We sell ready-built FPV quadcopters to pilots who fly tricks around trees, walls and car parks, and we want a 3.5-inch freestyle model for them. The pilot adds only a battery, a radio and video goggles.

1. Volume: 2,000 a year.
2. Size: at most 240 mm wide and 210 mm long over the turning propellers.
3. Mass: at most 220 g without battery.
4. Power: a four-cell pack, 14.8 V nominal and 16.8 V full, on an XT30 plug. Each rotor gives 4.5 N at full throttle.
5. Payload: a 105 g battery with a 40 g action camera on it, strapped on top, also in a full-throttle climb.
6. Flight camera: a standard 19 mm wide unit with M2 holes in its sides. The pilot sets it by hand, without tools, anywhere from level to 40 degrees up, and it stays there.
7. In a nose-first hit on a flat wall, the camera's glass must not touch.
8. Bought units: a video transmitter 26.5 mm square on a 20 mm M2 pattern, a radio receiver, and a 14 mm square satellite receiver that sees the sky. All three come off without soldering.
9. Crashes are daily. A broken arm is changed without soldering and without lifting out the electronics.
10. Standard spares fit: propellers with a 1.5 mm pilot and two M2 screws 5 mm apart, motors on M2 circles of 9 to 12 mm, controllers on a 25.5 mm square.
11. Use is outdoors in dry weather, with dust and grass.

The maker is a small precision workshop that cuts sheet, machines metal, moulds plastics and assembles circuit boards. It can't get carbon fibre, and its printers don't take rubbery plastics.

**Design reasoning**

## What the numbers ask for

I budget 180 g for the craft. With 145 g of payload it weighs 3.2 N, against 4 × 4.5 = 18 N of thrust. At full throttle the payload presses on the deck with 0.145 kg × 18 N / 0.325 kg = 8 N. Each arm carries 4.5 N at its tip in flight, and far more in a crash, so arms are wearing parts.

## Fitting the body between the discs

The camera needs 19 mm, 1 mm of soft lining a side and two 5 mm cheeks, 31 mm in all. The blades turn about 25 mm above the floor, at the cage's own height, so the cage must stand between the front discs.

| Choice | Option | Result |
|---|---|---|
| Rotor spacing | Square, at the 210 mm length limit: 121 × 121 mm | About 1 mm from blade tip to cage; loses |
| | Wide: 127 × 97 mm | 3.5 mm to the cage, 8 mm between front and rear discs; chosen |
| Arms | One plate with four arms | A broken arm scraps the plate and means a full strip-down; loses |
| | Four separate arms | One piece, turned over, serves all corners; chosen |
| Electronics | Flight controller and speed controllers on two boards | The second board takes the room where the camera lead has its slack; loses |
| | One board | Chosen |

The swept outline is 127 + 88.9 = 216 mm wide. The video antenna sets the rear end, which makes the length 187 mm.

## Arms that slide out

The arms lie between a bottom and a middle plate, each 2.4 mm thick. Each has an outer screw and a long screw that also carries the board. The root is a fork round the long screw: take out the outer one, slacken the long one, and the arm slides out. Its round tongue bears in a key between the plates, which shares an inward blow with the other arms.

Without carbon fibre I use phenolic laminate, 3.5 mm thick for the arms. At the outer screw's hole the moment is 4.5 N × 55.6 mm = 250 N mm. The net section of 6.15 × 3.5 mm has a modulus of 12.6 mm³, so the stress is 20 MPa, or some 40 MPa with the hole's notch, of the laminate's 100 MPa or so. Strength at steady thrust is ample, fatigue is still to be tested, and stiffness is short: at 8 GPa the tip rises about 0.9 mm at full thrust. With some 20 g out there, the arm rings near 80 Hz. Whether the flight controller's tuning copes is to be tested; if not, the arms must be thicker.

The 2 mm deck spans 44 mm between standoffs. With 8 N at mid-span and 16.6 mm of width left beside the windows, it sees 88 N mm / 11 mm³ = 8 MPa.

## Rotor torque

| Per rotor | Needed | Given |
|---|---|---|
| Full throttle | 4.5 N takes 77 W in ideal air, about 129 W at 60 % efficiency; at 34,000 rpm that is 36 mN m | 15 A × 2.45 mN m/A = 37 mN m |
| Hover with payload | about 6.5 mN m | 17 mN m lasting, at 7 A |

The motor is an outrunner with a 16 × 5 mm stator at 3,900 rpm per volt, driving directly. Pack, leads, bridge and winding lose about 6 V at full throttle. The remaining 8.8 V gives 34,000 rpm.

Two 2 × 5 × 2.5 mm shielded bearings sit 7.9 mm apart between centres. Thrust pulls the shaft's clip up against the lower bearing, which bears on a shoulder in the base. Landing blows go through the shaft's collar into the upper bearing.

## Holding the camera with a finger's force

Screws alone would need a tool at each change of angle. So each cheek carries a silicone damper, whose 7 mm boss is squeezed by 0.2 mm against the camera. With silicone of 3 MPa, each boss presses with about 17 N. At a friction of 0.8 and 2.5 mm radius the pair holds some 70 mN m, or 5 N at the lens.

## Materials and processes at 2,000 a year

| Pieces | Material | Process, and what it asks |
|---|---|---|
| Plates, arms, key | Phenolic laminate | Routed; window corners of 1.1 mm radius or more |
| Side plates | Aluminium 7075-T6 | Milled and tapped from the edges |
| Standoffs | Aluminium 7075-T6 | Hexagon, turned and tapped |
| Motor bases, bells | Aluminium 7075-T6 | Turned, then milled; bearing seats cut in one chucking |
| Flux rings | Steel 11SMnPb30 | Turned from tube, painted outside |
| Shafts | Stainless 420 | Turned, hardened, ground |
| Dampers | Silicone | Compression moulded |
| Guards, bumper, satellite mount, tail holder | TPU | Injection moulded with draft, since it can't be printed here |
| Propellers | Polycarbonate | Injection moulded |
| Battery pad | Rubber | Die-cut sheet |
| Controller board | FR4 | Parts placed and reflowed |

Stators, bearings, magnets, camera, transmitter, receivers, antennas, plug, capacitor, screws and nuts are bought.

## Wires that don't pull on the gyro

The board floats on four silicone grommets. The capacitor is therefore bedded on the bottom plate and joined by two limp wires. The battery leads are tied to a standoff, so a pull on the plug ends there.

Three wires run along each arm under tape. Both receivers and the transmitter have four-pole plugs. The camera lead has a loose turn above the board for tilting, and the radio receiver's wires lie in an S so that the deck can be lifted.

## Building and mending

1. Stack bottom plate, key and middle plate on the long screws, slide in the arms and fit the outer screws and standoffs.
2. Push on the guards and screw on the motors. The outer motor screws' heads peg each guard.
3. Bed the capacitor. Solder leads to the board on the bench, lower it on, then solder the motor wires and the capacitor's legs.
4. Fit the camera cage, bumper, transmitter, tail holder and antennas.
5. Plug in the radio receiver under the deck, close the deck, and add the satellite receiver and pad.
6. Fit the propellers last.

To change an arm, cut its tape, unscrew the motor and leave it on its wires, pull the guard, take out the outer screw, slacken the long one and slide the arm out.

## Check against the brief

1. Volume: the processes suit 2,000 a year, but capacity isn't shown: hours for 32,000 turned motor parts (16 a craft) and for assembly must be worked out.
2. Size: 216 × 187 mm, within 240 × 210. Met.
3. Mass: 180 g budgeted, and an estimate piece by piece gives 194 g. To be tested on a scale.
4. Plug: XT30, met. Voltage: 16.8 V full, where the transmitter takes 26 V and the transistors 30 V, met. Thrust: to be tested, since torque has almost no margin at 15 A, and the motor's own drag isn't in the sum. If it falls short, the stator must grow. Full thrust is to last only until the board cuts the current.
5. Payload: the deck is at 8 MPa of some 100, and about 4 mm stays free beneath it for the strap. Deck: met. The strap isn't drawn yet, and must come with the craft.
6. Tilt range: 9.7 degrees down to 76 up, for level to 40 asked. Met. Holding force: to be tested.
7. Glass: behind the cage's front at every tilt, by 2 mm with the craft level and 12.0 − 10.2 = 1.8 mm at the worst pitch. Met.
8. Bought units: they fit, their leads to the board unplug, and the satellite receiver lies open to the sky ahead of the battery. Met.
9. Arm change: nothing is unsoldered, and the board stays in. Met.
10. Standard spares: propellers (1.5 mm stud, M2 at 5 mm) and controllers (25.5 mm square) fit, and the arm takes every motor circle from 9 to 12 mm. The guard does too: round holes for the 12 mm circle would shut out the screw heads of a smaller one, so it has slots that run (12 − 9) / 2 = 1.5 mm inward. As the two slots converge, the heads still peg the guard. They leave 2.5 mm of sole between them, where round holes would leave 4.6 mm, which weakens it. The sole's inner edge lies 1.5 mm × cos 45° = 1.1 mm further in than round holes would need, and so keeps 1.7 mm beside the slots. Met.
11. Dust: the bearings are shielded, but the motors are open and their air gap is 0.2 mm. To be tested, with grass too; if they jam, the gap must grow.

Weak spots that stay open:

- The phenolic arms are limber, and will break in hard crashes.
- At 25 degrees of tilt the lens hood stands about 4 mm ahead of the cage. The front guards reach some 3 mm further, but once the arms give way the hood is hit before the cage. The cheeks must reach 5 mm further forward.
- The plug is of a 30 A class and sees 60 A for seconds. The board limits the current there. Its firmware must also cut it to 28 A, the motors' lasting 4 × 7 A, before the plug overheats; that isn't in the model yet. Whether that level is low enough, and after what time the cut must come, is still to be tested, and long climbs will lose thrust.
- There is no fuse, because a blown one would drop the craft. But a short after a crash can start a fire, so the pilot's instructions say to disarm the motors at once after every crash, then to unplug the battery, and to look for damaged leads before plugging it in again. Whether the buyer accepts the risk left is still to be asked.
- The bumper's two screw heads lie level with its sole and will scuff on concrete.

The changes, tests and answers still due above hold up the release.

design.py (build123d, millimetres) builds the pieces and their assembly, and ends with product, the parts list, where each made piece names the folder of its shop programs. Its other words: bodies: what moves as one, the first standing still; joins: how the copies of a body hold; joints: a tree, each at 0 in the pose drawn; holds_by: the pair that keeps a setting, or hand, or load; flexible: thin and springy; stops: copies that meet at the end of a range; cables: drawn only; order: each copy with the way it comes from, and how far; show: about six seconds of the product at work; in_place: wound, tied or threaded where it sits; carries: the load of its use; yearly: how many are made in a year; spec: the ratings, loads, sizes and flows of such a product; drives: what moves each axis; tools: tool points with their payload; balances: it walks, flies, swims or balances. Part 1 of 2:

FILE: design.py
"""3.5-inch freestyle quadcopter. The nose points to -y, the craft's left side to +x."""

from math import atan, atan2, cos, degrees, hypot, pi, radians, sin, tan

from build123d import *


# ---- Screws: M2 throughout
M2, M2_PITCH, M2_CORE, M2_CLEAR = 2, 0.4, 1.6, 2.2
TAP_DEPTH, TAP_DRILL_DEPTH = 5, 6.3  # blind holes
BUTTON_D, BUTTON_H, KEY_AF = 3.5, 1.3, 1.3
CAP_HEAD_D, CAP_HEAD_H, HEAD_ROOM_D = 3.8, 2, 4
NUT_AF, NUT_H, LOCK_NUT_H = 4, 1.6, 2.2

# ---- Heights of the frame
SOLE_T, PLATE_T, ARM_T, TOP_T, PAD_T = 2, 2.4, 3.5, 2, 2  # the pad holds the battery clear of the deck screws' heads
SHORT_STANDOFF = 18.5
BOTTOM_Z = SOLE_T
ARM_Z = BOTTOM_Z + PLATE_T
MIDDLE_Z = ARM_Z + ARM_T
BAY_Z = MIDDLE_Z + PLATE_T
TOP_Z = BAY_Z + SHORT_STANDOFF
DECK_Z = TOP_Z + TOP_T
LONG_STANDOFF = TOP_Z - ARM_Z
STANDOFF_AF, STANDOFF_CHAMFER = 4, 0.4
STANDOFF_D = STANDOFF_AF / cos(radians(30))  # across the corners

# ---- Plan
ROTOR_X, ROTOR_Y = 63.5, 48.5
STACK = 25.5  # standard controller pattern
SMALL_STACK = 20  # standard pattern of small boards and of the video transmitter
POST_X, POST_Y = 13, 22
TAIL_X, TAIL_Y = 10.5, 62
CAGE_TOP_Y = -42
CAGE_FOOT_Y = (-46.5, -38.5)
VTX_Y = 42
ARM_ANGLE = degrees(atan2(ROTOR_Y - STACK / 2, ROTOR_X - STACK / 2))
STACK_U = -hypot(ROTOR_X - STACK / 2, ROTOR_Y - STACK / 2)  # u runs outward along an arm, from its motor
CLAMP_U = STACK_U + 6.5
CLAMP_X, CLAMP_Y = ROTOR_X + CLAMP_U * cos(radians(ARM_ANGLE)), ROTOR_Y + CLAMP_U * sin(radians(ARM_ANGLE))

# ---- Arms and key; outlines are corners (x, y, radius)
ROOT_W, SHANK_W, SHANK_U = 8.6, 7.2, -11
TONGUE_U, TONGUE_D, FORK_ROUND, KEY_PLAY = STACK_U - 6, 6, 0.8, 0.1
KEY_W, KEY_L, KEY_BORE = 18, 21, 7
ARM_PAD = [(SHANK_U, -SHANK_W / 2, 6), (-4.3, -8.3, 1.2), (-0.5, -6.2, 2), (7.6, -6.9, 1.5), (9.9, -2.9, 3), (17.9, 4.2, 1.2),
           (15.8, 6.2, 1.2), (10.4, 5.9, 3), (6.8, 7.1, 2), (-0.5, 6.2, 2), (-4.3, 8.3, 1.2), (SHANK_U, SHANK_W / 2, 6)]
MOTOR_CIRCLES, SHAFT_ROOM_D = (9, 12), 4.8  # standard M2 motor patterns

# ---- Plates: the half on +x, from nose to tail
BOTTOM_EDGE = [(8.5, -46.3, 2), (10.5, -50, 1.5), (16, -50, 2), (16, -36, 2), (13.8, -33.5, 2), (13.8, -28.5, 3), (19.3, -22.4, 3), (24.1, -15.2, 2.5),
               (16.5, -7, 3), (16.5, 7, 3), (24.1, 15.2, 2.5), (18.8, 22.7, 2.5), (10, 16.5, 4)]
NOSE_EDGE = BOTTOM_EDGE[:3]
BOTTOM_WINDOWS = [[(-6, -43.5, 1.1), (6, -43.5, 1.1), (0, -37.3, 1.1)],
                  [(-6.5, -19, 1.1), (-6.5, -24, 1.1), (0, -30.3, 1.1), (6.5, -24, 1.1), (6.5, -19, 1.1)]]
BOTTOM_SIDE_WINDOW = [(1.8, -33.8, 1.1), (8.3, -40.3, 1.1), (8.3, -27.3, 1.1)]
MIDDLE_EDGE = [(11, -17.3, 3), (18.8, -22.7, 2.5), (24.1, -15.2, 2.5), (16.5, -7, 3), (16.5, 7, 3), (24.1, 15.2, 2.5), (20, 21.2, 2), (16.5, 21.2, 1.1),
               (16.5, 31, 1.5), (13.3, 33.5, 1.1), (16.5, 36, 1.5), (16.5, 42, 1.5), (13.3, 44.5, 1.1), (16.5, 47, 1.5), (16.5, 55, 2), (14.4, 58.5, 2),
               (14.4, 67.5, 1.5), (10, 70.4, 1.5), (4, 67.5, 2)]
MIDDLE_WINDOWS = [[(0, 15, 1.5), (7, 22, 1.5), (0, 29, 1.5), (-7, 22, 1.5)], [(0, 33, 1.5), (8, 42, 1.5), (0, 51, 1.5), (-8, 42, 1.5)],
                  [(-6, 55, 1.1), (6, 55, 1.1), (0, 61, 1.1)]]
MIDDLE_BORE = 9
TOP_EDGE = [(5.5, -39.3, 2), (11, -45.8, 2.5), (16.6, -45.8, 3), (16.6, -38.5, 3), (14.2, -35, 3), (14.2, -28, 3), (16.6, -24.5, 3), (16.6, -15, 2), (13, -11.5, 2),
            (13, 16, 2), (16.5, 19.8, 3), (16.5, 24.2, 3), (13, 28, 2), (13, 54.5, 2), (14.4, 57, 2), (14.4, 67.5, 1.5), (10, 70.4, 1.5), (4.5, 67.5, 2),
            (2, 67, 0.6), (2, 65, 0.5), (4, 65, 1.1), (4, 61.5, 1.1)]
WIRE_SLOT_Y, WIRE_SLOT = -16.8, (13, 4.4)
DECK_WINDOW = [(2.8, -4.6, 1.1), (5.6, -4.6, 1.1), (7.5, -2, 1.1), (7.5, 5.8, 1.1), (2.8, 2.4, 1.1)]
DECK_WINDOW_ROWS = [(-4, -1), (9, 1), (21.5, -1), (34, -1), (47, 1)]  # y, and which way the point looks
PAD_W, PAD_Y, PAD_R = 22, (-12.5, 56), 3

# ---- Camera cage; outlines are corners (y, z, radius)
CHEEK_T = 5
CHEEK_X = POST_X - CHEEK_T / 2
CHEEK_EDGE = [(-51.3, ARM_Z, 1.5), (-35.3, ARM_Z, 1.5), (-35.8, 11, 3), (-33, 18, 3), (-33, 24, 3), (-36.5, TOP_Z, 1.5), (-46.5, TOP_Z, 1.1), (-47.7, 31.6, 1.2),
              (-50.3, 31.6, 1.2), (-57.2, 21.5, 1.5), (-57.2, 13.2, 1.5)]
CHEEK_CHAMFERS = (0.6, 0.9)  # inside, outside
CHEEK_WINDOWS = [[(-53.8, 22.8, 1.1), (-45.2, 23.4, 1.1), (-49.2, 29.2, 1.1)], [(-54.9, 21.8, 1.1), (-54.9, 13.9, 1.1), (-51.2, 8.4, 1.1), (-48.4, 12.8, 1.1)]]
PLUG_WINDOW = [(-40.6, 21.8, 1.1), (-40.6, 12.8, 1.1), (-37.8, 12.8, 1.1), (-35.4, 18.6, 1.1), (-35.4, 21.8, 1.1)]
PIVOT_Y, PIVOT_Z = -45, 18
PIVOT_RECESS, PIVOT_RECESS_DEPTH = (7.4, 4.6), 2
DAMPER_EDGE = [(-56.2, 21, 2.5), (-49.5, 12, 4), (-41, 6.5, 3), (-36.5, 6.5, 1.5), (-36.5, 11.5, 3), (-33.8, 18, 3), (-33.8, 23.5, 3), (-38, 28.3, 3), (-50.8, 28.3, 3)]
DAMPER_BOSS_D, DAMPER_SQUEEZE, DAMPER_CLEAR, DAMPER_PLUG = 7, 0.2, 0.15, 2.5

# ---- Camera: a standard 19 mm micro camera
CAMERA_W, CAMERA_FRONT, CAMERA_BACK, CAMERA_TILT = 19, 3, 8.5, 25
BARREL_D, BEZEL_D, LENS_REACH, GLASS_D, GLASS_SEAT = 14.6, 16, 11.6, 7, 8.6
PETAL_H, PETAL_W, PETAL_T = 2.8, (12.6, 4.4), 0.8  # lens hood; widths at root and tip
CORNER_SCREWS, CORNER_ROOM, CORNER_HEAD = 15, (5, 2), (2.4, 0.8)  # square pattern; diameter and depth; diameter and height
CASE_GROOVES, CASE_GROOVE, BARREL_NOTCH = (3, 1.6), (10, 0.8, 0.5), (2.6, 0.8, 2.4)  # count and pitch; length, width, depth; width, depth, length
TILT_RANGE = (-9.7, 76)  # upward from level

# ---- Soft fittings
DRAFT, SOFT_PLAY, SOFT_GRIP = 1, 0.1, 0.2
GUARD_EDGE = [(-2, -8.2, 2.2), (8.9, -9.2, 3), (11.7, -4.3, 4), (21.2, 4, 3), (16.8, 8.4, 3), (10.9, 7.9, 3), (7.3, 9.4, 3), (-2, 8, 2.2)]
GUARD_MOUTH_U, GUARD_H, GUARD_ROUNDS, GUARD_MOTOR_R = 3.6, 9.7, (1, 1.7), 8.7  # rounds: foot, top
GUARD_WINGS = (9.5, 12)  # the top slopes toward the mouth from this u, by this angle
GUARD_POCKET = [(-6, -7.2, 1), *ARM_PAD[3:7], ARM_PAD[8], (-6, 7.4, 1)]
GUARD_HOLLOW = [(-6, -6.4, 1), (6.8, -6.4, 2), (9, -2, 3), (15.5, 4.2, 1.2), (6.8, 6.4, 2), (-6, 6.4, 1)]
GUARD_TONGUE, GUARD_SOLE_T = [(-0.5, 6.2, 1.5), (3.9, 8.2, 0.5), (6, 8.2, 0.5)], 2  # the half on +y
BUMPER_WALL, BUMPER_BACK_Y, BUMPER_CHEEK_Z, BUMPER_SLOPE = 1.7, -41.3, 7.5, 15
GPS_Y, GPS_BOARD, GPS_BOARD_H, GPS_PATCH, GPS_PATCH_H = -30.5, 14, 3.5, 12, 4
MOUNT_T, MOUNT_BOX, MOUNT_H, MOUNT_TAPER, MOUNT_ROUND, MOUNT_NOTCH = 2.4, 18, 6.2, 5, 0.7, (7, 3.3)
MOUNT_NOTCH_X, SHUT_OFF = -2, 5  # the lean of faces where the mould's halves shut on each other
MOUNT_EDGE = [(5.5, -39.6, 2), (10.6, -46.2, 3.5), (17.2, -46.2, 3.9), (17.2, -39, 3.5), (14, -35.5, 3), (14, -27.5, 3), (17, -24.5, 3), (17, -17.9, 3.9),
              (10, -17.9, 3.5), (7, -21.2, 1.5)]
HOLDER_EDGE = [(6.6, 63.5, 1), (6.6, 58.2, 2.8), (14.2, 58.2, 2.8), (16.4, 67.2, 4), (14.6, 70.6, 1.5)]
HOLDER_SHOULDER = (14.2, 3.5)  # the flanks slope out from this half width, over this height
HOLDER_DRAFT, HOLDER_WINDOW, HOLDER_PORT = 0.6, (3.4, 12), (6, 7)
MAST_Y, MAST_Z, MAST_ANGLE = 69.5, 23.6, 33
STEM_D, SOCKET_BORE, SOCKET_D, SOCKET_L, COAX_HOLE_D, COAX_HOLE_L = 4, 3.9, 7.8, 10.5, 3, 6  # the hole passes a U.FL plug
CAP_D, CAP_FROM, CAP_TO, CAP_WALL = 14, 13.5, 25.5, 0.8
DIPOLE_Y, DIPOLE_Z, DIPOLE_SPAN, DIPOLE_TIP, DIPOLE_BOSS_D = 67.2, 18.7, 50, (7.5, 3), 3.4
DIPOLE_THROAT, DIPOLE_LEAD_IN, DIPOLE_LAND = 2.7, 8, (9, 12.5)  # a land's ends, from the middle

# ---- Motor, 1605, 9 slots and 12 poles; heights from the top of the arm
BASE_D, BASE_T, BASE_SCALLOP = 16, 2.5, (9.5, 4)  # scallops: centre distance, radius
TUBE_D, TUBE_H, COLLAR_D, TUBE_BORE = 7, 10.4, 7.8, 4.2
BEARING_BORE, BEARING_D, BEARING_W, BEARING_SPLIT = 2, 5, 2.5, 3.1  # standard 2 x 5 x 2.5 ball bearing
BALL_CIRCLE, BALL_D, BEARING_SEAT = 3.5, 0.8, BEARING_D + 0.02  # play for retaining compound
STATOR_D, STATOR_H, STATOR_Z, TEETH = 16, 5, 4.6, 9
YOKE_D, TOOTH_W, SHOE_T, SLOT_GAP = 8.8, 1.5, 0.6, 1.2
COIL_W, COIL_END = 3.1, 1.1
RING_D, RING_Z, RING_TOP = 20.6, 3.5, 11.9
RING_BORE = 18.6
POLES, MAGNET_ARC, MAGNET_H, AIR_GAP, GLUE_GAP = 12, 24, 6, 0.2, 0.02
SPIGOT_Z, SPIGOT_BORE, COMB_Z, WEB_Z, HUB_Z, BORE_LEAD_IN = 10.1, 17.4, 9.1, 11.4, 10.9, 0.2
RIM_Z, RIM_CHAMFER, SPOKE_Z, SEAT_Z, SEAT_D = 12.8, 0.9, (13.2, 13.8), 14.6, 8.6  # the spokes' tops at the rim and at the hub
SPOKES, SPOKE_W, VENT_R, VENT_CORNER = 8, 0.9, (4.6, 8.7), 0.8
SHAFT_END, SHAFT_PLAY, SHAFT_PRESS, SHAFT_COLLAR_D, STUD_D, STUD_H = -1.3, 0.01, 0.01, 2.8, 1.5, 4
SHIM_D, SHIM_T, CLIP_D, CLIP_T, GROOVE_D, GROOVE_W = 3, 0.2, 4, 0.4, 1.5, 0.45  # DIN 6799 clip
END_PLAY = 0.1  # between the shaft's own collar and its clip
CLIP_Z = -END_PLAY - SHIM_T - CLIP_T
KV, BATTERY_VOLTS, THRUST = 3900, 14.8, 4.5  # rpm a volt; newtons a rotor at full throttle

# ---- Propeller, 3.5 x 2.5 inch, on the standard T-mount seat (1.5 pilot, two M2 at 5)
PROP_D, PROP_PITCH, BLADES = 88.9, 63.5, 3
HUB_D, HUB_H, PROP_SCREWS, HUB_CORE = 10.4, 5.6, 5, (2.8, 2.2, 4)  # cores: distance, diameter, depth
BLADE_Z, ROOT_ANGLE, CAMBER, EDGE_T, EDGE_NOSE = 2.6, 28, 0.04, 0.3, 0.2
BLADE_ROWS = [(3.8, 2.1, -2.4, 1.7), (8, 3.7, -3.6, 1.5), (13, 5, -4.6, 1.3), (19, 5.5, -5, 1.2), (26, 5, -4.5, 1.1), (33, 4.2, -3.7, 1),
              (39, 3.3, -3.1, 0.9), (42.6, 2.6, -2.7, 0.8), (PROP_D / 2 - 0.05, 1.3, -2.3, 0.7)]
# name, side, end, hand (1 is anticlockwise from above), direction of the first blade
ROTORS = [("front right", -1, -1, 1, 291), ("front left", 1, -1, -1, 45), ("rear left", 1, 1, 1, 341), ("rear right", -1, 1, -1, 172)]

# ---- Controller board and what hangs on it
BOARD_T, BOARD_HOLE, BATTERY_HOLE = 1.6, 3, 1.8
BOARD_EDGE = [(17.5, 10.7), (15.4, 11.6), (11.6, 15.4), (10.7, 17.5)]  # one corner, which opens its hole for the grommet
INLET_W, INLET_END, INLET_ROUND = 18, -24.5, 1  # the tab that takes the battery's leads
PRESS_NUT_D, PRESS_NUT_H, PRESS_SHANK_D, PRESS_SHANK_H, PRESS_KNURL_D = 4.4, 1.4, 3, 1.6, 3.12
GROMMET_D, GROMMET_UNDER, GROMMET_OVER = 4.6, 2.6, 2
BOARD_Z = BAY_Z + PRESS_NUT_H + GROMMET_UNDER
BOARD_TOP = BOARD_Z + BOARD_T
PAD_ROW, PHASE_PADS = 16, (-8.3, -4.35, -0.4)  # along the right edge; the other three channels are turned by quarters
GPS_PADS = VTX_PADS = [(-PAD_ROW, 3 + 2 * k) for k in range(4)]  # on top and underneath
RADIO_PADS = [(3 + 2 * k, PAD_ROW) for k in range(4)]
INLET_ROW = INLET_END + 2.5
BATTERY_PADS = [(-0.4, INLET_ROW), (5.6, INLET_ROW)]  # plus, minus
CAN_PADS, CAN_HOLE = [(-4.2, INLET_ROW), (-7.4, INLET_ROW)], 1  # plus, minus
CAN_X, CAN_Y, CAN_D, CAN_L, CAN_PITCH, CAN_LEG = -1.5, -28.4, 10, 12.5, 5, (0.6, 2)  # the can lies beside the way of the camera's lead
BED_SIZE, BED_UNDER = (9, 7, 2.4), 0.5
CAN_Z = ARM_Z + BED_UNDER + CAN_D / 2
VTX_W, VTX_FOOT, VTX_H, VTX_SOCKET, VTX_SOCKET_AT = 26.5, (4, 2), 10.5, (7, 3.2, 3.6), (1.6, 3, 4.1)  # socket: how far it stands out, aside and up
RADIO_Y, RADIO_SIZE, RADIO_TAPE, RADIO_PORT_X = 32, (19, 12, 3.6), (5, 12, 1), -3
SH_GRIP, SH_NOSE, SH_KEY, SH_PITCH, SH_PRESS = (5, 2.8, 2), (4.2, 1.8, 3), 0.4, 1, 0.05  # standard JST SH plug of four poles
PLUG_AT, PLUG_HEADING, PLUG_LEAN = (31.8, 3.4, 43.5), -26, 38
PLUG_W, PLUG_T, PLUG_H, PLUG_PINS, SLEEVE_D, SLEEVE_L = 10.2, 5.2, 11, 5, 3.6, 14.5  # standard XT30
PLUG_DIVIDER = (1.2, 3.6, 1.4)
CUP_D, CUP_L = 2.9, 2.7
TIE_Z, TIE_W, TIE_T, TIE_HEAD = 23, 2.5, 1, (4.5, 3.5, 4.5)  # standard 2.5 mm cable tie
WRAP_U, MOTOR_SLEEVE_U, WRAP_T = (-41, -25), (-18, -11), 0.25
SLACK_COIL = (3, 1, 6.7, 23, 3)  # x, y, radius, height, drop in a turn
AERIAL_COIL = (1.5, 47, 4.5, 26, 1.6)  # the same for the radio antenna's lead
RADIO_FOLD = (24.5, 20.8, 3)  # y of the rear and of the front bend, and their radius
PHASE_WIRE_D, SIGNAL_WIRE_D, BATTERY_WIRE_D, CAN_WIRE_D = 1.3, 0.9, 2.8, 1.5

LOW = (Align.CENTER, Align.CENTER, Align.MIN)
HIGH = (Align.CENTER, Align.CENTER, Align.MAX)
MAST = Plane((0, MAST_Y, MAST_Z), x_dir=(1, 0, 0), z_dir=(0, cos(radians(MAST_ANGLE)), sin(radians(MAST_ANGLE))))


def outline(corners):
    """A flat shape through corners (x, y, radius)."""
    with BuildSketch() as shape:
        with BuildLine():
            FilletPolyline(*[c[:2] for c in corners], radius=[c[2] for c in corners], close=True)
        make_face()
    return shape.sketch


def drafted(plan, z, height, angle):
    """A plan raised from z, with sides that lean in by the angle."""
    with BuildPart() as body:
        with BuildSketch(Plane.XY.offset(z)):
            add(plan)
        with BuildSketch(Plane.XY.offset(z + height)):
            add(plan)
            offset(amount=-height * tan(radians(angle)))
        loft(ruled=True)
    return body.part


def mirrored(corners):
    return [(-x, y, r) for x, y, r in reversed(corners)]


def symmetric(half):
    return outline(half + mirrored(half))


def pair(x, y):
    return [(-x, y), (x, y)]


def square(x, y, centre=0):
    return pair(x, centre - y) + pair(x, centre + y)


def turned(profile):
    """A solid of revolution about z through points (diameter, z)."""
    with BuildPart() as body:
        with BuildSketch(Plane.XZ):
            Polygon(*[(d / 2, z) for d, z in profile], align=None)
        revolve(axis=Axis.Z)
    return body.part


def tapped_hole():
    """A blind M2 hole from z = 0 downward, with its tap drill."""
    point = M2_CORE / 2 / tan(radians(70))
    return turned([(0, 0), (M2, 0), (M2, -TAP_DEPTH), (M2_CORE, -TAP_DEPTH), (M2_CORE, -TAP_DRILL_DEPTH), (0, -TAP_DRILL_DEPTH - point)])


# ================= Laminate frame =================

def shank_width(u):
    return SHANK_W + (ROOT_W - SHANK_W) * (u - SHANK_U) / (STACK_U - 3 - SHANK_U)


def arm_outline():
    """The root is a fork round the stack screw: with that slackened and the outer screw out, the arm slides from between the plates."""
    with BuildSketch() as shape:  # root
        add(outline(ARM_PAD + [(STACK_U - 3, ROOT_W / 2, 1.5), (TONGUE_U, TONGUE_D / 2, 0), (TONGUE_U, -TONGUE_D / 2, 0), (STACK_U - 3, -ROOT_W / 2, 1.5)]))
        with Locations((TONGUE_U, 0)):
            Circle(TONGUE_D / 2)
        SlotCenterPoint((TONGUE_U, 0), (STACK_U, 0), M2_CLEAR, mode=Mode.SUBTRACT)
        fillet(shape.vertices().group_by(Axis.X)[0], FORK_ROUND)
    return shape.sketch


def make_arm():
    """Symmetric through its thickness, so that one piece, turned over, serves all four corners."""
    small, large = MOTOR_CIRCLES
    with BuildPart() as arm:
        with BuildSketch():
            add(arm_outline())
            Circle(SHAFT_ROOM_D / 2, mode=Mode.SUBTRACT)
            with PolarLocations((small + large) / 4, 4, 45):
                SlotCenterToCenter((large - small) / 2, M2_CLEAR, mode=Mode.SUBTRACT)
            with Locations((CLAMP_U, 0)):
                Circle(M2_CLEAR / 2, mode=Mode.SUBTRACT)
        extrude(amount=ARM_T)
    return arm.part


def make_key():
    """Its four sockets take the tongues of the arms, so that a blow on one arm is shared by all"""
    tongue_x, tongue_y = ROTOR_X + TONGUE_U * cos(radians(ARM_ANGLE)), ROTOR_Y + TONGUE_U * sin(radians(ARM_ANGLE))
    with BuildPart() as key:
        with BuildSketch() as plan:
            Rectangle(KEY_W, KEY_L)
            with Locations(*square(tongue_x, tongue_y)):
                Circle((TONGUE_D + KEY_PLAY) / 2, mode=Mode.SUBTRACT)
            fillet(plan.vertices(), 0.5)
            Circle(KEY_BORE / 2, mode=Mode.SUBTRACT)
        extrude(amount=ARM_T)
    return key.part


def make_bottom_plate():
    with BuildPart() as plate:
        with BuildSketch():
            add(symmetric(BOTTOM_EDGE))
            for window in (*BOTTOM_WINDOWS, BOTTOM_SIDE_WINDOW, mirrored(BOTTOM_SIDE_WINDOW)):
                add(outline(window), mode=Mode.SUBTRACT)
            with Locations(*square(STACK / 2, STACK / 2), *square(CLAMP_X, CLAMP_Y), *pair(POST_X, -POST_Y), *[p for y in CAGE_FOOT_Y for p in pair(POST_X, y)]):
                Circle(M2_CLEAR / 2, mode=Mode.SUBTRACT)
        extrude(amount=PLATE_T)
    return plate.part


def make_middle_plate():
    with BuildPart() as plate:
        with BuildSketch():
            add(symmetric(MIDDLE_EDGE))
            for window in MIDDLE_WINDOWS:
                add(outline(window), mode=Mode.SUBTRACT)
            Circle(MIDDLE_BORE / 2, mode=Mode.SUBTRACT)
            with Locations(*square(SMALL_STACK / 2, SMALL_STACK / 2), *square(SMALL_STACK / 2, SMALL_STACK / 2, VTX_Y), *pair(POST_X, POST_Y), *pair(TAIL_X, TAIL_Y)):
                Circle(M2_CLEAR / 2, mode=Mode.SUBTRACT)
            with Locations(*square(CLAMP_X, CLAMP_Y), *square(STACK / 2, STACK / 2)):
                Circle(PRESS_SHANK_D / 2, mode=Mode.SUBTRACT)
        extrude(amount=PLATE_T)
    return plate.part


def deck_windows():
    with BuildSketch() as windows:
        for row, way in DECK_WINDOW_ROWS:
            corners = [(x, row + way * y, r) for x, y, r in DECK_WINDOW]
            add(outline(corners))
            add(outline(mirrored(corners)))
    return windows.sketch


def make_top_plate():
    with BuildPart() as plate:
        with BuildSketch():
            add(symmetric(TOP_EDGE))
            add(deck_windows(), mode=Mode.SUBTRACT)
            with Locations((0, WIRE_SLOT_Y)):
                SlotOverall(*WIRE_SLOT, mode=Mode.SUBTRACT)
            with Locations(*pair(POST_X, CAGE_TOP_Y), *square(POST_X, POST_Y), *pair(TAIL_X, TAIL_Y)):
                Circle(M2_CLEAR / 2, mode=Mode.SUBTRACT)
        extrude(amount=TOP_T)
    return plate.part


def make_battery_pad():
    with BuildPart() as pad:
        with BuildSketch():
            with Locations((0, sum(PAD_Y) / 2)):
                RectangleRounded(PAD_W, PAD_Y[1] - PAD_Y[0], PAD_R)
            add(deck_windows(), mode=Mode.SUBTRACT)
        extrude(amount=PAD_T)
    return pad.part


def standoff(length):
    """Hexagonal, so that a gripper or a spanner holds it against its screws."""
    end = STANDOFF_D - 2 * STANDOFF_CHAMFER
    with BuildPart() as post:
        with BuildSketch():
            RegularPolygon(STANDOFF_D / 2, 6)
        extrude(amount=length)
        add(turned([(0, 0), (end, 0), (end + 2, 1), (end + 2, length - 1), (end, length), (0, length)]), mode=Mode.INTERSECT)
        with Locations(Pos(0, 0, length), Rot(180, 0, 0)):
            add(tapped_hole(), mode=Mode.SUBTRACT)
    return post.part


def make_short_standoff():
    return standoff(SHORT_STANDOFF)


def make_long_standoff():
    return standoff(LONG_STANDOFF)


# ================= Camera cage =================

def pivot_recess():
    with BuildSketch() as recess:
        with Locations((PIVOT_Y, PIVOT_Z)):
            SlotOverall(*PIVOT_RECESS, rotation=100)
    return recess.sketch


def make_left_side_plate():
    with BuildPart() as cheek:
        with BuildSketch(Plane.YZ.offset(CHEEK_X)):
            add(outline(CHEEK_EDGE))
        extrude(amount=CHEEK_T)
        for end, size in zip((0, -1), CHEEK_CHAMFERS):
            chamfer(cheek.faces().sort_by(Axis.X)[end].edges(), size)
        with BuildSketch(Plane.YZ.offset(CHEEK_X)):
            for window in (*CHEEK_WINDOWS, PLUG_WINDOW):
                add(outline(window))
            with Locations((PIVOT_Y, PIVOT_Z)):
                Circle(M2_CLEAR / 2)
        extrude(amount=CHEEK_T, mode=Mode.SUBTRACT)
        with BuildSketch(Plane.YZ.offset(CHEEK_X + CHEEK_T)):
            add(pivot_recess())
        extrude(amount=-PIVOT_RECESS_DEPTH, mode=Mode.SUBTRACT)
        with Locations(Pos(POST_X, CAGE_TOP_Y, TOP_Z), *[Pos(POST_X, y, ARM_Z) * Rot(180, 0, 0) for y in CAGE_FOOT_Y]):
            add(tapped_hole(), mode=Mode.SUBTRACT)
    return cheek.part


def make_right_side_plate():
    return mirror(make_left_side_plate(), Plane.YZ)


def make_left_damper():
    """Drawn at its free thickness. The cage squeezes only the boss round the pivot against the camera, which a finger can then tilt; the pivot screws add to it."""
    gap = CHEEK_X - CAMERA_W / 2
    with BuildPart() as damper:
        with BuildSketch(Plane.YZ.offset(CHEEK_X)):
            add(outline(DAMPER_EDGE))
        extrude(amount=DAMPER_CLEAR - gap)
        with BuildSketch(Plane.YZ.offset(CHEEK_X)), Locations((PIVOT_Y, PIVOT_Z)):
            Circle(DAMPER_BOSS_D / 2)
        extrude(amount=-gap - DAMPER_SQUEEZE)
        with BuildSketch(Plane.YZ.offset(CHEEK_X)), Locations((PIVOT_Y, PIVOT_Z)):
            Circle(M2_CLEAR / 2)
        extrude(amount=-gap - DAMPER_SQUEEZE, mode=Mode.SUBTRACT)
        with BuildSketch(Plane.YZ.offset(CHEEK_X)):
            add(outline(PLUG_WINDOW))
        extrude(amount=DAMPER_PLUG)
        chamfer(damper.faces().sort_by(Axis.X)[-1].edges(), 0.4)
    return damper.part


def make_right_damper():
    return mirror(make_left_damper(), Plane.YZ)


# ================= Soft fittings =================
# The guards, the mount, the holder and the bumper are moulded with draft, since no printer here takes TPU

def guard_pocket():
    """The room for the arm's tip, open toward the middle of the craft."""
    with BuildPart() as room:
        with BuildSketch(Plane.XY.offset(ARM_Z)):
            add(outline(GUARD_POCKET))
            offset(amount=SOFT_PLAY)
        extrude(amount=ARM_T)
    return room.part


def guard_tongue():
    return outline(GUARD_TONGUE + [(u, -w, r) for u, w, r in reversed(GUARD_TONGUE)])


def make_left_hand_guard():
    """A closed shoe, whose sole joins the wall all round. The two outer motor screws bear on the arm itself; their heads stand in the sole as pegs."""
    wing_u, wing_angle = GUARD_WINGS
    with BuildPart() as guard:
        add(drafted(outline(GUARD_EDGE), 0, GUARD_H, DRAFT))
        for end, radius in zip((0, -1), GUARD_ROUNDS):
            fillet(guard.faces().sort_by(Axis.Z)[end].edges(), radius)
        split(bisect_by=Plane((wing_u, 0, GUARD_H), z_dir=(tan(radians(wing_angle)), 0, -1)))
        split(bisect_by=Plane((GUARD_MOUTH_U, 0, 0), z_dir=(1, 0, tan(radians(DRAFT)))))
        add(guard_pocket(), mode=Mode.SUBTRACT)
        with Locations((0, 0, MIDDLE_Z)):
            Cylinder(GUARD_MOTOR_R, GUARD_H, align=LOW, mode=Mode.SUBTRACT)
        add(drafted(outline(GUARD_HOLLOW), 0, ARM_Z - GUARD_SOLE_T, DRAFT), mode=Mode.SUBTRACT)
        with BuildSketch(Plane.XY.offset(ARM_Z)):
            add(guard_tongue())
        extrude(amount=-GUARD_SOLE_T)
        with BuildSketch(Plane.XY.offset(ARM_Z)), PolarLocations(sum(MOTOR_CIRCLES) / 4, 4, 45):  # slots, for every motor circle that the arm takes
            SlotCenterToCenter((MOTOR_CIRCLES[1] - MOTOR_CIRCLES[0]) / 2, CAP_HEAD_D + SOFT_PLAY)
        extrude(amount=-GUARD_SOLE_T, mode=Mode.SUBTRACT)
    return guard.part


def make_right_hand_guard():
    return mirror(make_left_hand_guard(), Plane.XZ)


def make_bumper():
    nose = NOSE_EDGE + [(NOSE_EDGE[-1][0], BUMPER_BACK_Y + 8, 1)]
    with BuildPart() as bumper:
        with BuildSketch() as plan:
            add(symmetric(nose))
            offset(amount=BUMPER_WALL + SOFT_PLAY)
        extrude(amount=BUMPER_CHEEK_Z, taper=DRAFT)
        with BuildSketch(Plane.XY.offset(BOTTOM_Z)):
            add(symmetric(nose))
            offset(amount=SOFT_PLAY)
        extrude(amount=BUMPER_CHEEK_Z, mode=Mode.SUBTRACT)
        with Locations((0, BUMPER_BACK_Y, ARM_Z - SOFT_PLAY)):  # the front lip ends under the side plates
            Box(2 * (NOSE_EDGE[-1][0] + SOFT_PLAY), 30, BUMPER_CHEEK_Z, align=LOW, mode=Mode.SUBTRACT)
        split(bisect_by=Plane((0, BUMPER_BACK_Y - 1.5, BUMPER_CHEEK_Z), z_dir=(0, tan(radians(BUMPER_SLOPE)), -1)))  # the cheeks rise toward the back
        with Locations(Pos(0, BUMPER_BACK_Y, 0) * Rot(2 * DRAFT, 0, 0)):
            Box(50, 20, 30, align=(Align.CENTER, Align.MIN, Align.CENTER), mode=Mode.SUBTRACT)
        with Locations(*pair(POST_X, CAGE_FOOT_Y[0])):
            Cylinder(M2_CLEAR / 2, BOTTOM_Z, align=LOW, mode=Mode.SUBTRACT)
            Cylinder(HEAD_ROOM_D / 2, BUTTON_H, align=LOW, mode=Mode.SUBTRACT)
    return bumper.part


def mount_notch():
    """The way out for the receiver's wires. The mould's halves shut on each other along its sides"""
    wide, high = MOUNT_NOTCH
    with BuildPart() as notch:
        with BuildSketch(), Locations((MOUNT_NOTCH_X, GPS_Y + MOUNT_BOX / 2)):
            Rectangle(wide, 6)
        extrude(amount=high, taper=SHUT_OFF)
    return notch.part


def make_gps_mount():
    with BuildPart() as mount:
        extrude(symmetric(MOUNT_EDGE), MOUNT_T)
        fillet(mount.faces().sort_by(Axis.Z)[-1].edges(), MOUNT_ROUND)
        with BuildSketch(Plane.XY.offset(MOUNT_T / 2)):
            with Locations((0, GPS_Y)):
                RectangleRounded(MOUNT_BOX, MOUNT_BOX - 0.4, 1.6)
        extrude(amount=MOUNT_H - MOUNT_T / 2, taper=MOUNT_TAPER)
        fillet(mount.faces().sort_by(Axis.Z)[-1].edges(), MOUNT_ROUND)
        with BuildSketch():  # pocket for the receiver's board
            with Locations((0, GPS_Y)):
                RectangleRounded(GPS_BOARD + 0.4, GPS_BOARD + 0.4, 0.6)
        extrude(amount=GPS_BOARD_H, taper=DRAFT, mode=Mode.SUBTRACT)
        with BuildSketch(Plane.XY.offset(GPS_BOARD_H)):
            with Locations((0, GPS_Y)):
                RectangleRounded(GPS_PATCH + 2 * SOFT_PLAY, GPS_PATCH + 2 * SOFT_PLAY, 1.1)
        extrude(amount=MOUNT_H, mode=Mode.SUBTRACT)
        add(mount_notch(), mode=Mode.SUBTRACT)
        with Locations(*[(x, y, MOUNT_T) for row in (CAGE_TOP_Y, -POST_Y) for x, y in pair(POST_X, row)]):
            CounterBoreHole(M2_CLEAR / 2, HEAD_ROOM_D / 2, BUTTON_H)
    return mount.part


def holder_openings():
    """Front windows of the two sleeves, and the port for the antenna leads; they widen toward the nose."""
    wide, high = HOLDER_WINDOW
    middle = BAY_Z + SHORT_STANDOFF / 2
    with BuildPart() as openings:
        with BuildSketch(Plane.XZ.offset(-TAIL_Y)):
            with Locations(*pair(TAIL_X, middle)):
                Polygon((0, -high / 2), (wide / 2, wide / 2 - high / 2), (wide / 2, high / 2 - wide / 2), (0, high / 2),
                        (-wide / 2, high / 2 - wide / 2), (-wide / 2, wide / 2 - high / 2), align=None)
        extrude(amount=8, taper=-DRAFT)
        with BuildSketch(Plane.XZ.offset(-DIPOLE_Y)):
            with Locations((0, middle)):
                RectangleRounded(*HOLDER_PORT, 1)
        extrude(amount=10, taper=-DRAFT)
    return openings.part


def dipole_groove(seat, throat, lead_in):
    deep = 8
    with BuildSketch() as groove:
        with Locations((DIPOLE_Y, DIPOLE_Z)):
            Circle(seat / 2)
            mouth = throat / 2 + deep * tan(radians(lead_in))
            Polygon((0, -throat / 2), (deep, -mouth), (deep, mouth), (0, throat / 2), align=None)
    return groove.sketch


def holder_mouth():
    """The T antenna goes in from behind, its lead first. It lies free in the groove, but for two short lands whose lips it snaps past"""
    inner, outer = DIPOLE_LAND
    free, lipped = (DIPOLE_BOSS_D + 2 * SOFT_PLAY, DIPOLE_BOSS_D + 2 * SOFT_PLAY, 2 * DRAFT), (DIPOLE_BOSS_D - SOFT_GRIP, DIPOLE_THROAT, DIPOLE_LEAD_IN)
    with BuildPart() as mouth:
        for start, end, groove in ((0, inner, free), (inner, outer, lipped), (outer, DIPOLE_SPAN / 2, free)):
            with BuildSketch(Plane.YZ.offset(start)):
                add(dipole_groove(*groove))
            extrude(amount=end - start)
        mirror(about=Plane.YZ)
    return mouth.part


def holder_sleeves():
    """The rooms for the rear standoffs, which they keep from turning."""
    with BuildPart() as rooms:
        with BuildSketch(Plane.XY.offset(BAY_Z)), Locations(*pair(TAIL_X, TAIL_Y)):
            RegularPolygon(STANDOFF_AF / 2 + SOFT_PLAY, 6, major_radius=False)
        extrude(amount=SHORT_STANDOFF)
    return rooms.part


def mast_bore():
    point = (SOCKET_BORE - COAX_HOLE_D) / 2 / tan(radians(59))
    return MAST * turned([(0, -COAX_HOLE_L), (COAX_HOLE_D, -COAX_HOLE_L), (COAX_HOLE_D, -point), (SOCKET_BORE, 0), (SOCKET_BORE, SOCKET_L + 1), (0, SOCKET_L + 1)])


def holder_moulding():
    with BuildPart() as holder:
        add(drafted(symmetric(HOLDER_EDGE), BAY_Z, SHORT_STANDOFF, HOLDER_DRAFT))
        for side in (-1, 1):
            split(bisect_by=Plane((side * HOLDER_SHOULDER[0], 0, TOP_Z), z_dir=(-side * HOLDER_SHOULDER[1], 0, -2)))
        add(MAST * turned([(0, -2), (SOCKET_D, -2), (SOCKET_D - 0.4, SOCKET_L - 0.5), (SOCKET_D - 1.4, SOCKET_L), (0, SOCKET_L)]))
        for room in (holder_openings(), holder_mouth(), holder_sleeves()):
            add(room, mode=Mode.SUBTRACT)
    return holder.part


def make_tail_holder():
    with BuildPart() as holder:
        add(holder_moulding())
        add(mast_bore(), mode=Mode.SUBTRACT)
    return holder.part


# ================= Motor =================

def make_motor_base():
    distance, radius = BASE_SCALLOP
    with BuildPart() as base:
        add(turned([(BEARING_D + 0.4, 0), (BASE_D, 0), (BASE_D, BASE_T), (COLLAR_D, BASE_T), (COLLAR_D, STATOR_Z), (TUBE_D - 2 * GLUE_GAP, STATOR_Z),
                    (TUBE_D - 2 * GLUE_GAP, TUBE_H - 0.3), (TUBE_D - 0.6, TUBE_H), (BEARING_D + 0.4, TUBE_H), (BEARING_SEAT, TUBE_H - 0.2),
                    (BEARING_SEAT, TUBE_H - BEARING_W), (TUBE_BORE, TUBE_H - BEARING_W), (TUBE_BORE, BEARING_W), (BEARING_SEAT, BEARING_W), (BEARING_SEAT, 0.2)]))
        with PolarLocations(distance, 4):  # air comes in here, and the wires leave
            Cylinder(radius, BASE_T, align=LOW, mode=Mode.SUBTRACT)
        with PolarLocations(MOTOR_CIRCLES[1] / 2, 4, 45):
            Cylinder(M2 / 2, BASE_T, align=LOW, mode=Mode.SUBTRACT)
    return base.part


def make_stator_core():
    with BuildPart() as core:
        with BuildSketch(Plane.XY.offset(STATOR_Z)):
            Circle(STATOR_D / 2)
            Circle(STATOR_D / 2 - SHOE_T, mode=Mode.SUBTRACT)
            with PolarLocations(STATOR_D / 2, TEETH, 180 / TEETH):
                Rectangle(2, SLOT_GAP, mode=Mode.SUBTRACT)
            with PolarLocations((STATOR_D + YOKE_D) / 4 - 0.3, TEETH):
                Rectangle((STATOR_D - YOKE_D) / 2, TOOTH_W)
            Circle(YOKE_D / 2)
            Circle(TUBE_D / 2, mode=Mode.SUBTRACT)
        extrude(amount=STATOR_H)
    return core.part


def make_stator_winding():
    """Nine coils and the ring of wire that links them."""
    inner, outer = YOKE_D / 2 + 0.05, STATOR_D / 2 - SHOE_T - 0.25
    with BuildPart() as coil:
        with BuildSketch(Plane(origin=(inner, 0, STATOR_Z + STATOR_H / 2), x_dir=(0, 1, 0), z_dir=(1, 0, 0))):
            RectangleRounded(COIL_W, STATOR_H + 2 * COIL_END, 1.2)
            Rectangle(TOOTH_W, STATOR_H, mode=Mode.SUBTRACT)
        extrude(amount=outer - inner)
    with BuildPart() as winding:
        with PolarLocations(0, TEETH):
            add(coil.part)
        add(turned([(YOKE_D + 1, STATOR_Z - COIL_END - 0.2), (YOKE_D + 3.4, STATOR_Z - COIL_END - 0.2), (YOKE_D + 3.4, STATOR_Z - 0.6), (YOKE_D + 1, STATOR_Z - 0.6)]))
    return winding.part


def ball_track(radius):
    return Pos(0, 0, BEARING_W / 2) * Solid.make_torus(BALL_CIRCLE / 2, radius)


def make_bearing_outer_ring():
    """With its shields, and its row of balls as one ring"""
    inside = BEARING_SPLIT + 0.1
    with BuildPart() as ring:
        add(turned([(inside, 0.1), (TUBE_BORE, 0.1), (TUBE_BORE, 0), (BEARING_D, 0), (BEARING_D, BEARING_W), (TUBE_BORE, BEARING_W),
                    (TUBE_BORE, BEARING_W - 0.1), (inside, BEARING_W - 0.1)]))
        add(ball_track(BALL_D / 2))
    return ring.part


def make_bearing_inner_ring():
    with BuildPart() as ring:
        add(turned([(BEARING_BORE, 0), (BEARING_SPLIT, 0), (BEARING_SPLIT, BEARING_W), (BEARING_BORE, BEARING_W)]))
        add(ball_track(BALL_D / 2 + 0.01), mode=Mode.SUBTRACT)
    return ring.part


def bell_sector(inner, outer):
    """What lies between two spokes, and between two radii."""
    half = 180 / SPOKES
    with BuildSketch() as sector:
        Circle(outer)
        Circle(inner, mode=Mode.SUBTRACT)
        apex = SPOKE_W / 2 / sin(radians(half))
        Polygon((apex, 0), (apex + RING_D, -RING_D * tan(radians(half))), (apex + RING_D, RING_D * tan(radians(half))), align=None, mode=Mode.INTERSECT)
    return sector.sketch


def bell_vent():
    with BuildSketch() as vent:
        add(bell_sector(*VENT_R))
        fillet(vent.vertices().filter_by(lambda v: abs(v.Y) > 0.1), VENT_CORNER)
    return vent.sketch


def bell_land():
    """The rim lies lower than the spokes that cross it."""
    return bell_sector(VENT_R[1] - 2, RING_D / 2 + 1.5)


def magnet_notch():
    """The gap between two teeth of the bell's comb, which spaces the magnets"""
    slope, play = tan(radians(MAGNET_ARC / 2)), GLUE_GAP
    near, far = SPIGOT_BORE / 2 - 1.5, RING_BORE / 2 + 1.2
    with BuildSketch() as notch:
        Polygon((near, -near * slope - play), (far, -far * slope - play), (far, far * slope + play), (near, near * slope + play), align=None)
    return notch.sketch


def make_bell():
    spigot, (at_rim, at_hub) = RING_BORE - 2 * GLUE_GAP, SPOKE_Z
    with BuildPart() as bell:
        add(turned([(BEARING_BORE, HUB_Z + BORE_LEAD_IN), (BEARING_BORE + 2 * BORE_LEAD_IN, HUB_Z), (SEAT_D, HUB_Z), (SEAT_D, WEB_Z), (SPIGOT_BORE, WEB_Z),
                    (SPIGOT_BORE, COMB_Z), (spigot - 0.4, COMB_Z), (spigot, COMB_Z + 0.2), (spigot, RING_TOP), (RING_D, RING_TOP), (RING_D, at_rim - RIM_CHAMFER),
                    (RING_D - 2 * RIM_CHAMFER, at_rim), (SEAT_D, at_hub), (SEAT_D, SEAT_Z), (BEARING_BORE, SEAT_Z)]))
        for shape, z in ((bell_vent(), WEB_Z), (bell_land(), RIM_Z)):
            with BuildSketch(Plane.XY.offset(z)), PolarLocations(0, SPOKES, 180 / SPOKES):
                add(shape)
            extrude(amount=SEAT_Z - z, mode=Mode.SUBTRACT)
        with BuildSketch(Plane.XY.offset(COMB_Z)), PolarLocations(0, POLES):
            add(magnet_notch())
        extrude(amount=SPIGOT_Z - COMB_Z, mode=Mode.SUBTRACT)
        with Locations((0, -PROP_SCREWS / 2, HUB_Z), (0, PROP_SCREWS / 2, HUB_Z)):
            Cylinder(M2 / 2, SEAT_Z - HUB_Z, align=LOW, mode=Mode.SUBTRACT)
    return bell.part


def make_flux_ring():
    return turned([(RING_BORE, RING_Z), (RING_D - 0.4, RING_Z), (RING_D, RING_Z + 0.2), (RING_D, RING_TOP), (RING_BORE, RING_TOP)])


def make_magnet():
    inner, outer = STATOR_D / 2 + AIR_GAP, RING_BORE / 2 - GLUE_GAP
    with BuildPart() as magnet:
        with BuildSketch(Plane.XZ.rotated((0, 0, -MAGNET_ARC / 2))):
            with Locations((inner, SPIGOT_Z)):
                Rectangle(outer - inner, MAGNET_H, align=(Align.MIN, Align.MAX))
        revolve(axis=Axis.Z, revolution_arc=MAGNET_ARC)
    return magnet.part


def shaft_profile():
    """The bell is pressed, with retaining compound, down to the collar; the collar's other face lies on the upper bearing."""
    journal, seat, top = BEARING_BORE - SHAFT_PLAY, BEARING_BORE + SHAFT_PRESS, SEAT_Z + STUD_H
    return [(0, SHAFT_END), (journal - 0.3, SHAFT_END), (journal, SHAFT_END + 0.15), (journal, CLIP_Z), (GROOVE_D, CLIP_Z),
            (GROOVE_D, CLIP_Z + GROOVE_W), (journal, CLIP_Z + GROOVE_W), (journal, TUBE_H), (SHAFT_COLLAR_D, TUBE_H), (SHAFT_COLLAR_D, HUB_Z), (seat, HUB_Z),
            (seat, SEAT_Z - 0.5), (STUD_D - SHAFT_PLAY, SEAT_Z - 0.2), (STUD_D - SHAFT_PLAY, top - 0.2), (STUD_D - 0.4, top), (0, top)]


def make_shaft():
    return turned(shaft_profile())


def make_shim():
    return turned([(BEARING_BORE + 0.05, 0), (SHIM_D, 0), (SHIM_D, SHIM_T), (BEARING_BORE + 0.05, SHIM_T)])


def make_clip():
    with BuildPart() as clip:
        with BuildSketch():
            Circle(CLIP_D / 2)
            Circle(GROOVE_D / 2, mode=Mode.SUBTRACT)
            Polygon((0, -0.64), (0.5, -0.64), (CLIP_D / 2, -1.2), (CLIP_D / 2, 1.2), (0.5, 0.64), (0, 0.64), align=None, mode=Mode.SUBTRACT)
        extrude(amount=CLIP_T)
    return clip.part


# ================= Propeller =================

def blade_section(radius, lead, trail, thick):
    """Points (across, height of the mean line, half the height) from the trailing to the leading edge."""
    angle = radians(min(degrees(atan(PROP_PITCH / (2 * pi * radius))), ROOT_ANGLE))
    width, points = lead - trail - 2 * EDGE_NOSE, []
    for s, full in ((0, 0), (0.12, 0.75), (0.35, 0.95), (0.62, 1), (0.88, 0.8), (1, 0)):
        mean = BLADE_Z + width * ((s - 0.5) * tan(angle) + CAMBER * (4 * s * (1 - s) - 0.5))
        points.append((trail + EDGE_NOSE + s * width, mean, (EDGE_T + (thick / cos(angle) - EDGE_T) * full) / 2))
    return points


def blade():
    with BuildPart() as wing:
        for row in BLADE_ROWS:
            points = blade_section(*row)
            with BuildSketch(Plane.YZ.offset(row[0])):
                with BuildLine():
                    back = Spline(*[(y, z + h) for y, z, h in points])
                    face = Spline(*[(y, z - h) for y, z, h in points])
                    Polyline(back @ 0, (row[2], points[0][1]), face @ 0)
                    Polyline(back @ 1, (row[1], points[-1][1]), face @ 1)
                make_face()
        loft()
    return wing.part

def make_anticlockwise_propeller():
    distance, core_d, core_depth = HUB_CORE
    with BuildPart() as propeller:
        with BuildSketch(Plane.XY.offset(BLADE_Z)) as waist:
            Circle(HUB_D / 2)
        extrude(amount=HUB_H - BLADE_Z, taper=DRAFT)
        extrude(waist.sketch, -BLADE_Z, taper=DRAFT)
        fillet(propeller.edges().sort_by(Axis.Z)[-1], 0.3)
        with PolarLocations(0, BLADES):
            add(blade())
        Cylinder(STUD_D / 2 + 0.02, HUB_H, align=LOW, mode=Mode.SUBTRACT)
        with BuildSketch(), PolarLocations(PROP_SCREWS / 2, 2, 90):
            Circle(M2_CLEAR / 2 + HUB_H * tan(radians(DRAFT)))
        extrude(amount=HUB_H, taper=DRAFT, mode=Mode.SUBTRACT)
        with BuildSketch(), PolarLocations(distance, 2):  # cored from below
            Circle(core_d / 2)
        extrude(amount=core_depth, taper=DRAFT, mode=Mode.SUBTRACT)
    return propeller.part


def make_clockwise_propeller():
    return mirror(make_anticlockwise_propeller(), Plane.XZ)


# ================= Electronics =================

def quarter_turned(x, y, quarters):
    """A place on the board, turned clockwise."""
    for _ in range(quarters):
        x, y = y, -x
    return x, y


def make_controller_board():
    with BuildPart() as board:
        with BuildSketch() as plan:
            Polygon(*[quarter_turned(x, y, k) for k in (0, 3, 2, 1) for x, y in BOARD_EDGE], align=None)
            with Locations(*square(STACK / 2, STACK / 2)):
                Circle(BOARD_HOLE / 2, mode=Mode.SUBTRACT)
            fillet(plan.vertices(), 0.3)
            Rectangle(INLET_W, -INLET_END, align=(Align.CENTER, Align.MAX))
            fillet(plan.vertices().filter_by(lambda v: abs(abs(v.X) - INLET_W / 2) < 0.01), INLET_ROUND)
            for places, hole in ((BATTERY_PADS, BATTERY_HOLE), (CAN_PADS, CAN_HOLE)):
                with Locations(*places):
                    Circle(hole / 2, mode=Mode.SUBTRACT)
        extrude(amount=BOARD_T)
    return board.part


def make_grommet():
    neck, top = GROMMET_UNDER + BOARD_T, GROMMET_UNDER + BOARD_T + GROMMET_OVER
    return turned([(M2 + 0.1, 0), (GROMMET_D - 0.8, 0), (GROMMET_D, 0.4), (GROMMET_D, GROMMET_UNDER), (BOARD_HOLE, GROMMET_UNDER), (BOARD_HOLE, neck),
                   (GROMMET_D, neck), (GROMMET_D, top - 0.4), (GROMMET_D - 0.8, top), (M2 + 0.1, top)])


def make_capacitor():
    """Along z, with its legs toward -z."""
    with BuildPart() as can:
        add(turned([(0, 0), (CAN_D - 1, 0), (CAN_D, 0.5), (CAN_D, 1.5), (CAN_D - 0.8, 2.1), (CAN_D, 2.7), (CAN_D, CAN_L - 0.5), (CAN_D - 1, CAN_L), (0, CAN_L)]))
        with Locations(*pair(CAN_PITCH / 2, 0)):
            Cylinder(CAN_LEG[0] / 2, CAN_LEG[1], align=HIGH)
    return can.part


def make_camera():
    """Looks along +z; the pivot is the x axis."""
    root, tip = PETAL_W
    with BuildPart() as hood:
        with BuildSketch(Plane.XY.offset(LENS_REACH - 1)):
            Circle(BEZEL_D / 2)
            Circle(BEZEL_D / 2 - PETAL_T, mode=Mode.SUBTRACT)
        extrude(amount=PETAL_H + 1)
        with BuildSketch(Plane.XZ):
            Polygon((-root / 2, LENS_REACH - 1), (root / 2, LENS_REACH - 1), (tip / 2, LENS_REACH + PETAL_H), (-tip / 2, LENS_REACH + PETAL_H), align=None)
        extrude(amount=BEZEL_D, both=True, mode=Mode.INTERSECT)
    with BuildPart() as camera:
        with BuildSketch(Plane.XY.offset(-CAMERA_BACK)):
            RectangleRounded(CAMERA_W, CAMERA_W, 1.5)
        extrude(amount=CAMERA_BACK + CAMERA_FRONT)
        chamfer(camera.faces().sort_by(Axis.Z)[-1].edges(), 1)
        with Locations(*[(x, y, CAMERA_FRONT - CORNER_ROOM[1]) for x, y in square(CORNER_SCREWS / 2, CORNER_SCREWS / 2)]):  # the screws of its case
            Cylinder(CORNER_ROOM[0] / 2, CORNER_ROOM[1], align=LOW, mode=Mode.SUBTRACT)
            Cylinder(CORNER_HEAD[0] / 2, CORNER_HEAD[1], align=LOW)
        with Locations(*[(0, side * CAMERA_W / 2, -k * CASE_GROOVES[1]) for side in (-1, 1) for k in range(CASE_GROOVES[0])]):
            Box(CASE_GROOVE[0], 2 * CASE_GROOVE[2], CASE_GROOVE[1], mode=Mode.SUBTRACT)
        add(turned([(0, CAMERA_FRONT), (BARREL_D, CAMERA_FRONT), (BARREL_D, LENS_REACH - 3), (BEZEL_D, LENS_REACH - 2.3), (BEZEL_D, LENS_REACH - 0.3),
                    (BEZEL_D - 0.6, LENS_REACH), (BEZEL_D - 1.4, LENS_REACH), (BEZEL_D - 1.8, LENS_REACH - 1.1), (BEZEL_D - 4.2, LENS_REACH - 1.1),
                    (BEZEL_D - 4.8, LENS_REACH - 1.9), (GLASS_D + 1.6, LENS_REACH - 2.1), (GLASS_D, GLASS_SEAT + 0.4), (GLASS_D, GLASS_SEAT), (0, GLASS_SEAT)]))
        with Locations((0, 0, LENS_REACH - 2)), PolarLocations(BARREL_D / 2 - BARREL_NOTCH[1], 4, 45):
            Box(2, BARREL_NOTCH[0], BARREL_NOTCH[2], align=(Align.MIN, Align.CENTER, Align.MAX), mode=Mode.SUBTRACT)
        add(hood.part)
        with Locations(*pair(CAMERA_W / 2, 0)):
            Cylinder(M2 / 2, 6, rotation=(0, 90, 0), mode=Mode.SUBTRACT)
    return camera.part


def make_camera_glass():
    with BuildPart() as glass:
        with BuildSketch(Plane.XZ):
            with BuildLine():
                Polyline((0, GLASS_SEAT + 1.6), (0, GLASS_SEAT), (GLASS_D / 2, GLASS_SEAT), (GLASS_D / 2, GLASS_SEAT + 0.4))
                TangentArc((0, GLASS_SEAT + 1.6), (GLASS_D / 2, GLASS_SEAT + 0.4), tangent=(1, 0))
            make_face()
        revolve(axis=Axis.Z)
    return glass.part


def plug_nose(press=0):
    """What goes into a socket, toward -z; the rib on one side lets it in one way only."""
    with BuildPart() as nose:
        Box(SH_NOSE[0] + press, *SH_NOSE[1:], align=HIGH)
        with Locations((SH_PITCH, SH_NOSE[1] / 2, 0)):
            Box(2 * SH_KEY, 2 * SH_KEY, SH_NOSE[2], align=HIGH)
    return nose.part


def make_signal_plug():
    """One is crimped to each of the board's three leads, so that transmitter, receivers and top plate come off without solder."""
    with BuildPart() as plug:
        add(plug_nose(SH_PRESS))
        chamfer(plug.faces().sort_by(Axis.Z)[0].edges().filter_by(Axis.Y).filter_by(lambda e: e.length > 1), 0.3)
        Box(*SH_GRIP, align=LOW)
    return plug.part


def make_video_transmitter():
    foot_d, foot_h = VTX_FOOT
    with BuildPart() as unit:
        with BuildSketch(Plane.XY.offset(foot_h)):
            RectangleRounded(VTX_W, VTX_W, 2.5)
        extrude(amount=VTX_H - foot_h)
        with Locations((0, 0, VTX_H)), GridLocations(2.4, 0, 10, 1):  # cooling ribs
            Box(1.1, VTX_W, 2.4, mode=Mode.SUBTRACT)
        with Locations(*square(SMALL_STACK / 2, SMALL_STACK / 2)):
            Cylinder(foot_d / 2, foot_h, align=LOW)
            Cylinder(M2 / 2, TAP_DEPTH, align=LOW, mode=Mode.SUBTRACT)
        with Locations(*VTX_PORTS):
            Box(*VTX_SOCKET, align=HIGH, mode=Mode.SUBTRACT)
    return unit.part


def make_transmitter_socket():
    with BuildPart() as socket:
        Box(*VTX_SOCKET, align=HIGH)
        add(plug_nose(), mode=Mode.SUBTRACT)
    return socket.part


def make_radio_tape():
    """It lies along the top plate's spine, between the windows."""
    with BuildPart() as tape:
        Box(*RADIO_TAPE, align=HIGH)
    return tape.part


def make_radio_receiver():
    """It hangs under the top plate, with air between it and the transmitter's ribs."""
    with BuildPart() as unit:
        Box(*RADIO_SIZE, align=LOW)
        fillet(unit.edges().filter_by(Axis.Y), 1.2)
        add(RADIO_PORT * plug_nose(), mode=Mode.SUBTRACT)
    return unit.part


def make_radio_antenna():
    """A T dipole along z, with a moulded middle and two capped ends."""
    (tip_l, tip_d), end, boss, wire = DIPOLE_TIP, DIPOLE_SPAN / 2, HOLDER_EDGE[-1][0], 1
    half = [(DIPOLE_BOSS_D, boss - 1), (wire, boss), (wire, end - tip_l), (tip_d, end - tip_l + 0.8), (tip_d, end - 0.8), (tip_d - 1.4, end), (0, end)]
    return turned([(d, -z) for d, z in reversed(half)] + half)


def make_video_antenna():
    """Stem and radiator, along z."""
    inside = CAP_D - 2 * CAP_WALL
    return turned([(0, 0), (STEM_D - 0.8, 0), (STEM_D, 0.4), (STEM_D, SOCKET_L), (STEM_D + 1.5, SOCKET_L), (STEM_D + 3.5, CAP_FROM),
                   (STEM_D, CAP_FROM), (STEM_D, CAP_FROM + 4), (inside - 2.4, CAP_FROM + 4), (inside - 2.4, CAP_TO - 2), (0, CAP_TO - 2)])


def make_antenna_cap():
    with BuildPart() as cap:
        with Locations((0, 0, CAP_FROM)):
            Cylinder(CAP_D / 2, CAP_TO - CAP_FROM, align=LOW)
        fillet(cap.edges().filter_by(GeomType.CIRCLE), 1.8)
        with Locations((0, 0, CAP_FROM + CAP_WALL)):
            Cone(CAP_D / 2 - CAP_WALL - 0.4, CAP_D / 2 - CAP_WALL - 0.5, CAP_TO - CAP_FROM - 2 * CAP_WALL, align=LOW, mode=Mode.SUBTRACT)
        with Locations((0, 0, CAP_FROM)):
            Cylinder(STEM_D / 2, 2, align=LOW, mode=Mode.SUBTRACT)
    return cap.part


def make_gps_receiver():
    with BuildPart() as unit:
        with BuildSketch():
            RectangleRounded(GPS_BOARD, GPS_BOARD, 0.6)
        extrude(amount=GPS_BOARD_H)
        add(GPS_PORT * plug_nose(), mode=Mode.SUBTRACT)
    return unit.part


def make_gps_patch():
    with BuildPart() as patch:
        with BuildSketch(Plane.XY.offset(GPS_BOARD_H)):
            RectangleRounded(GPS_PATCH, GPS_PATCH, 1)
        extrude(amount=GPS_PATCH_H - 0.1)
        chamfer(patch.faces().sort_by(Axis.Z)[-1].edges(), 0.4)
        with BuildSketch(patch.faces().sort_by(Axis.Z)[-1]):
            Rectangle(GPS_PATCH - 2, GPS_PATCH - 2)
        extrude(amount=0.1)
    return patch.part


def plug_outline(inset):
    """Square at the plus side and round at the minus side, so that it mates one way only."""
    x, y = PLUG_W / 2 - inset, PLUG_T / 2 - inset
    return outline([(x, -y, 0.6), (x, y, 0.6), (-x, y, 1.7), (-x, -y, 1.7)])


def make_battery_plug():
    with BuildPart() as plug:
        extrude(plug_outline(0), PLUG_H)
        with BuildSketch(Plane.XY.offset(3.2)):
            add(plug_outline(0))
            add(plug_outline(0.25), mode=Mode.SUBTRACT)
        extrude(amount=0.4, mode=Mode.SUBTRACT)
        with BuildSketch(Plane.XY.offset(PLUG_H)):
            add(plug_outline(0.7))
        extrude(amount=-6, mode=Mode.SUBTRACT)
        Box(*PLUG_DIVIDER, align=HIGH)
        with Locations(*pair(PLUG_PINS / 2, 0)):
            add(make_plug_pin(), mode=Mode.SUBTRACT)
    return plug.part
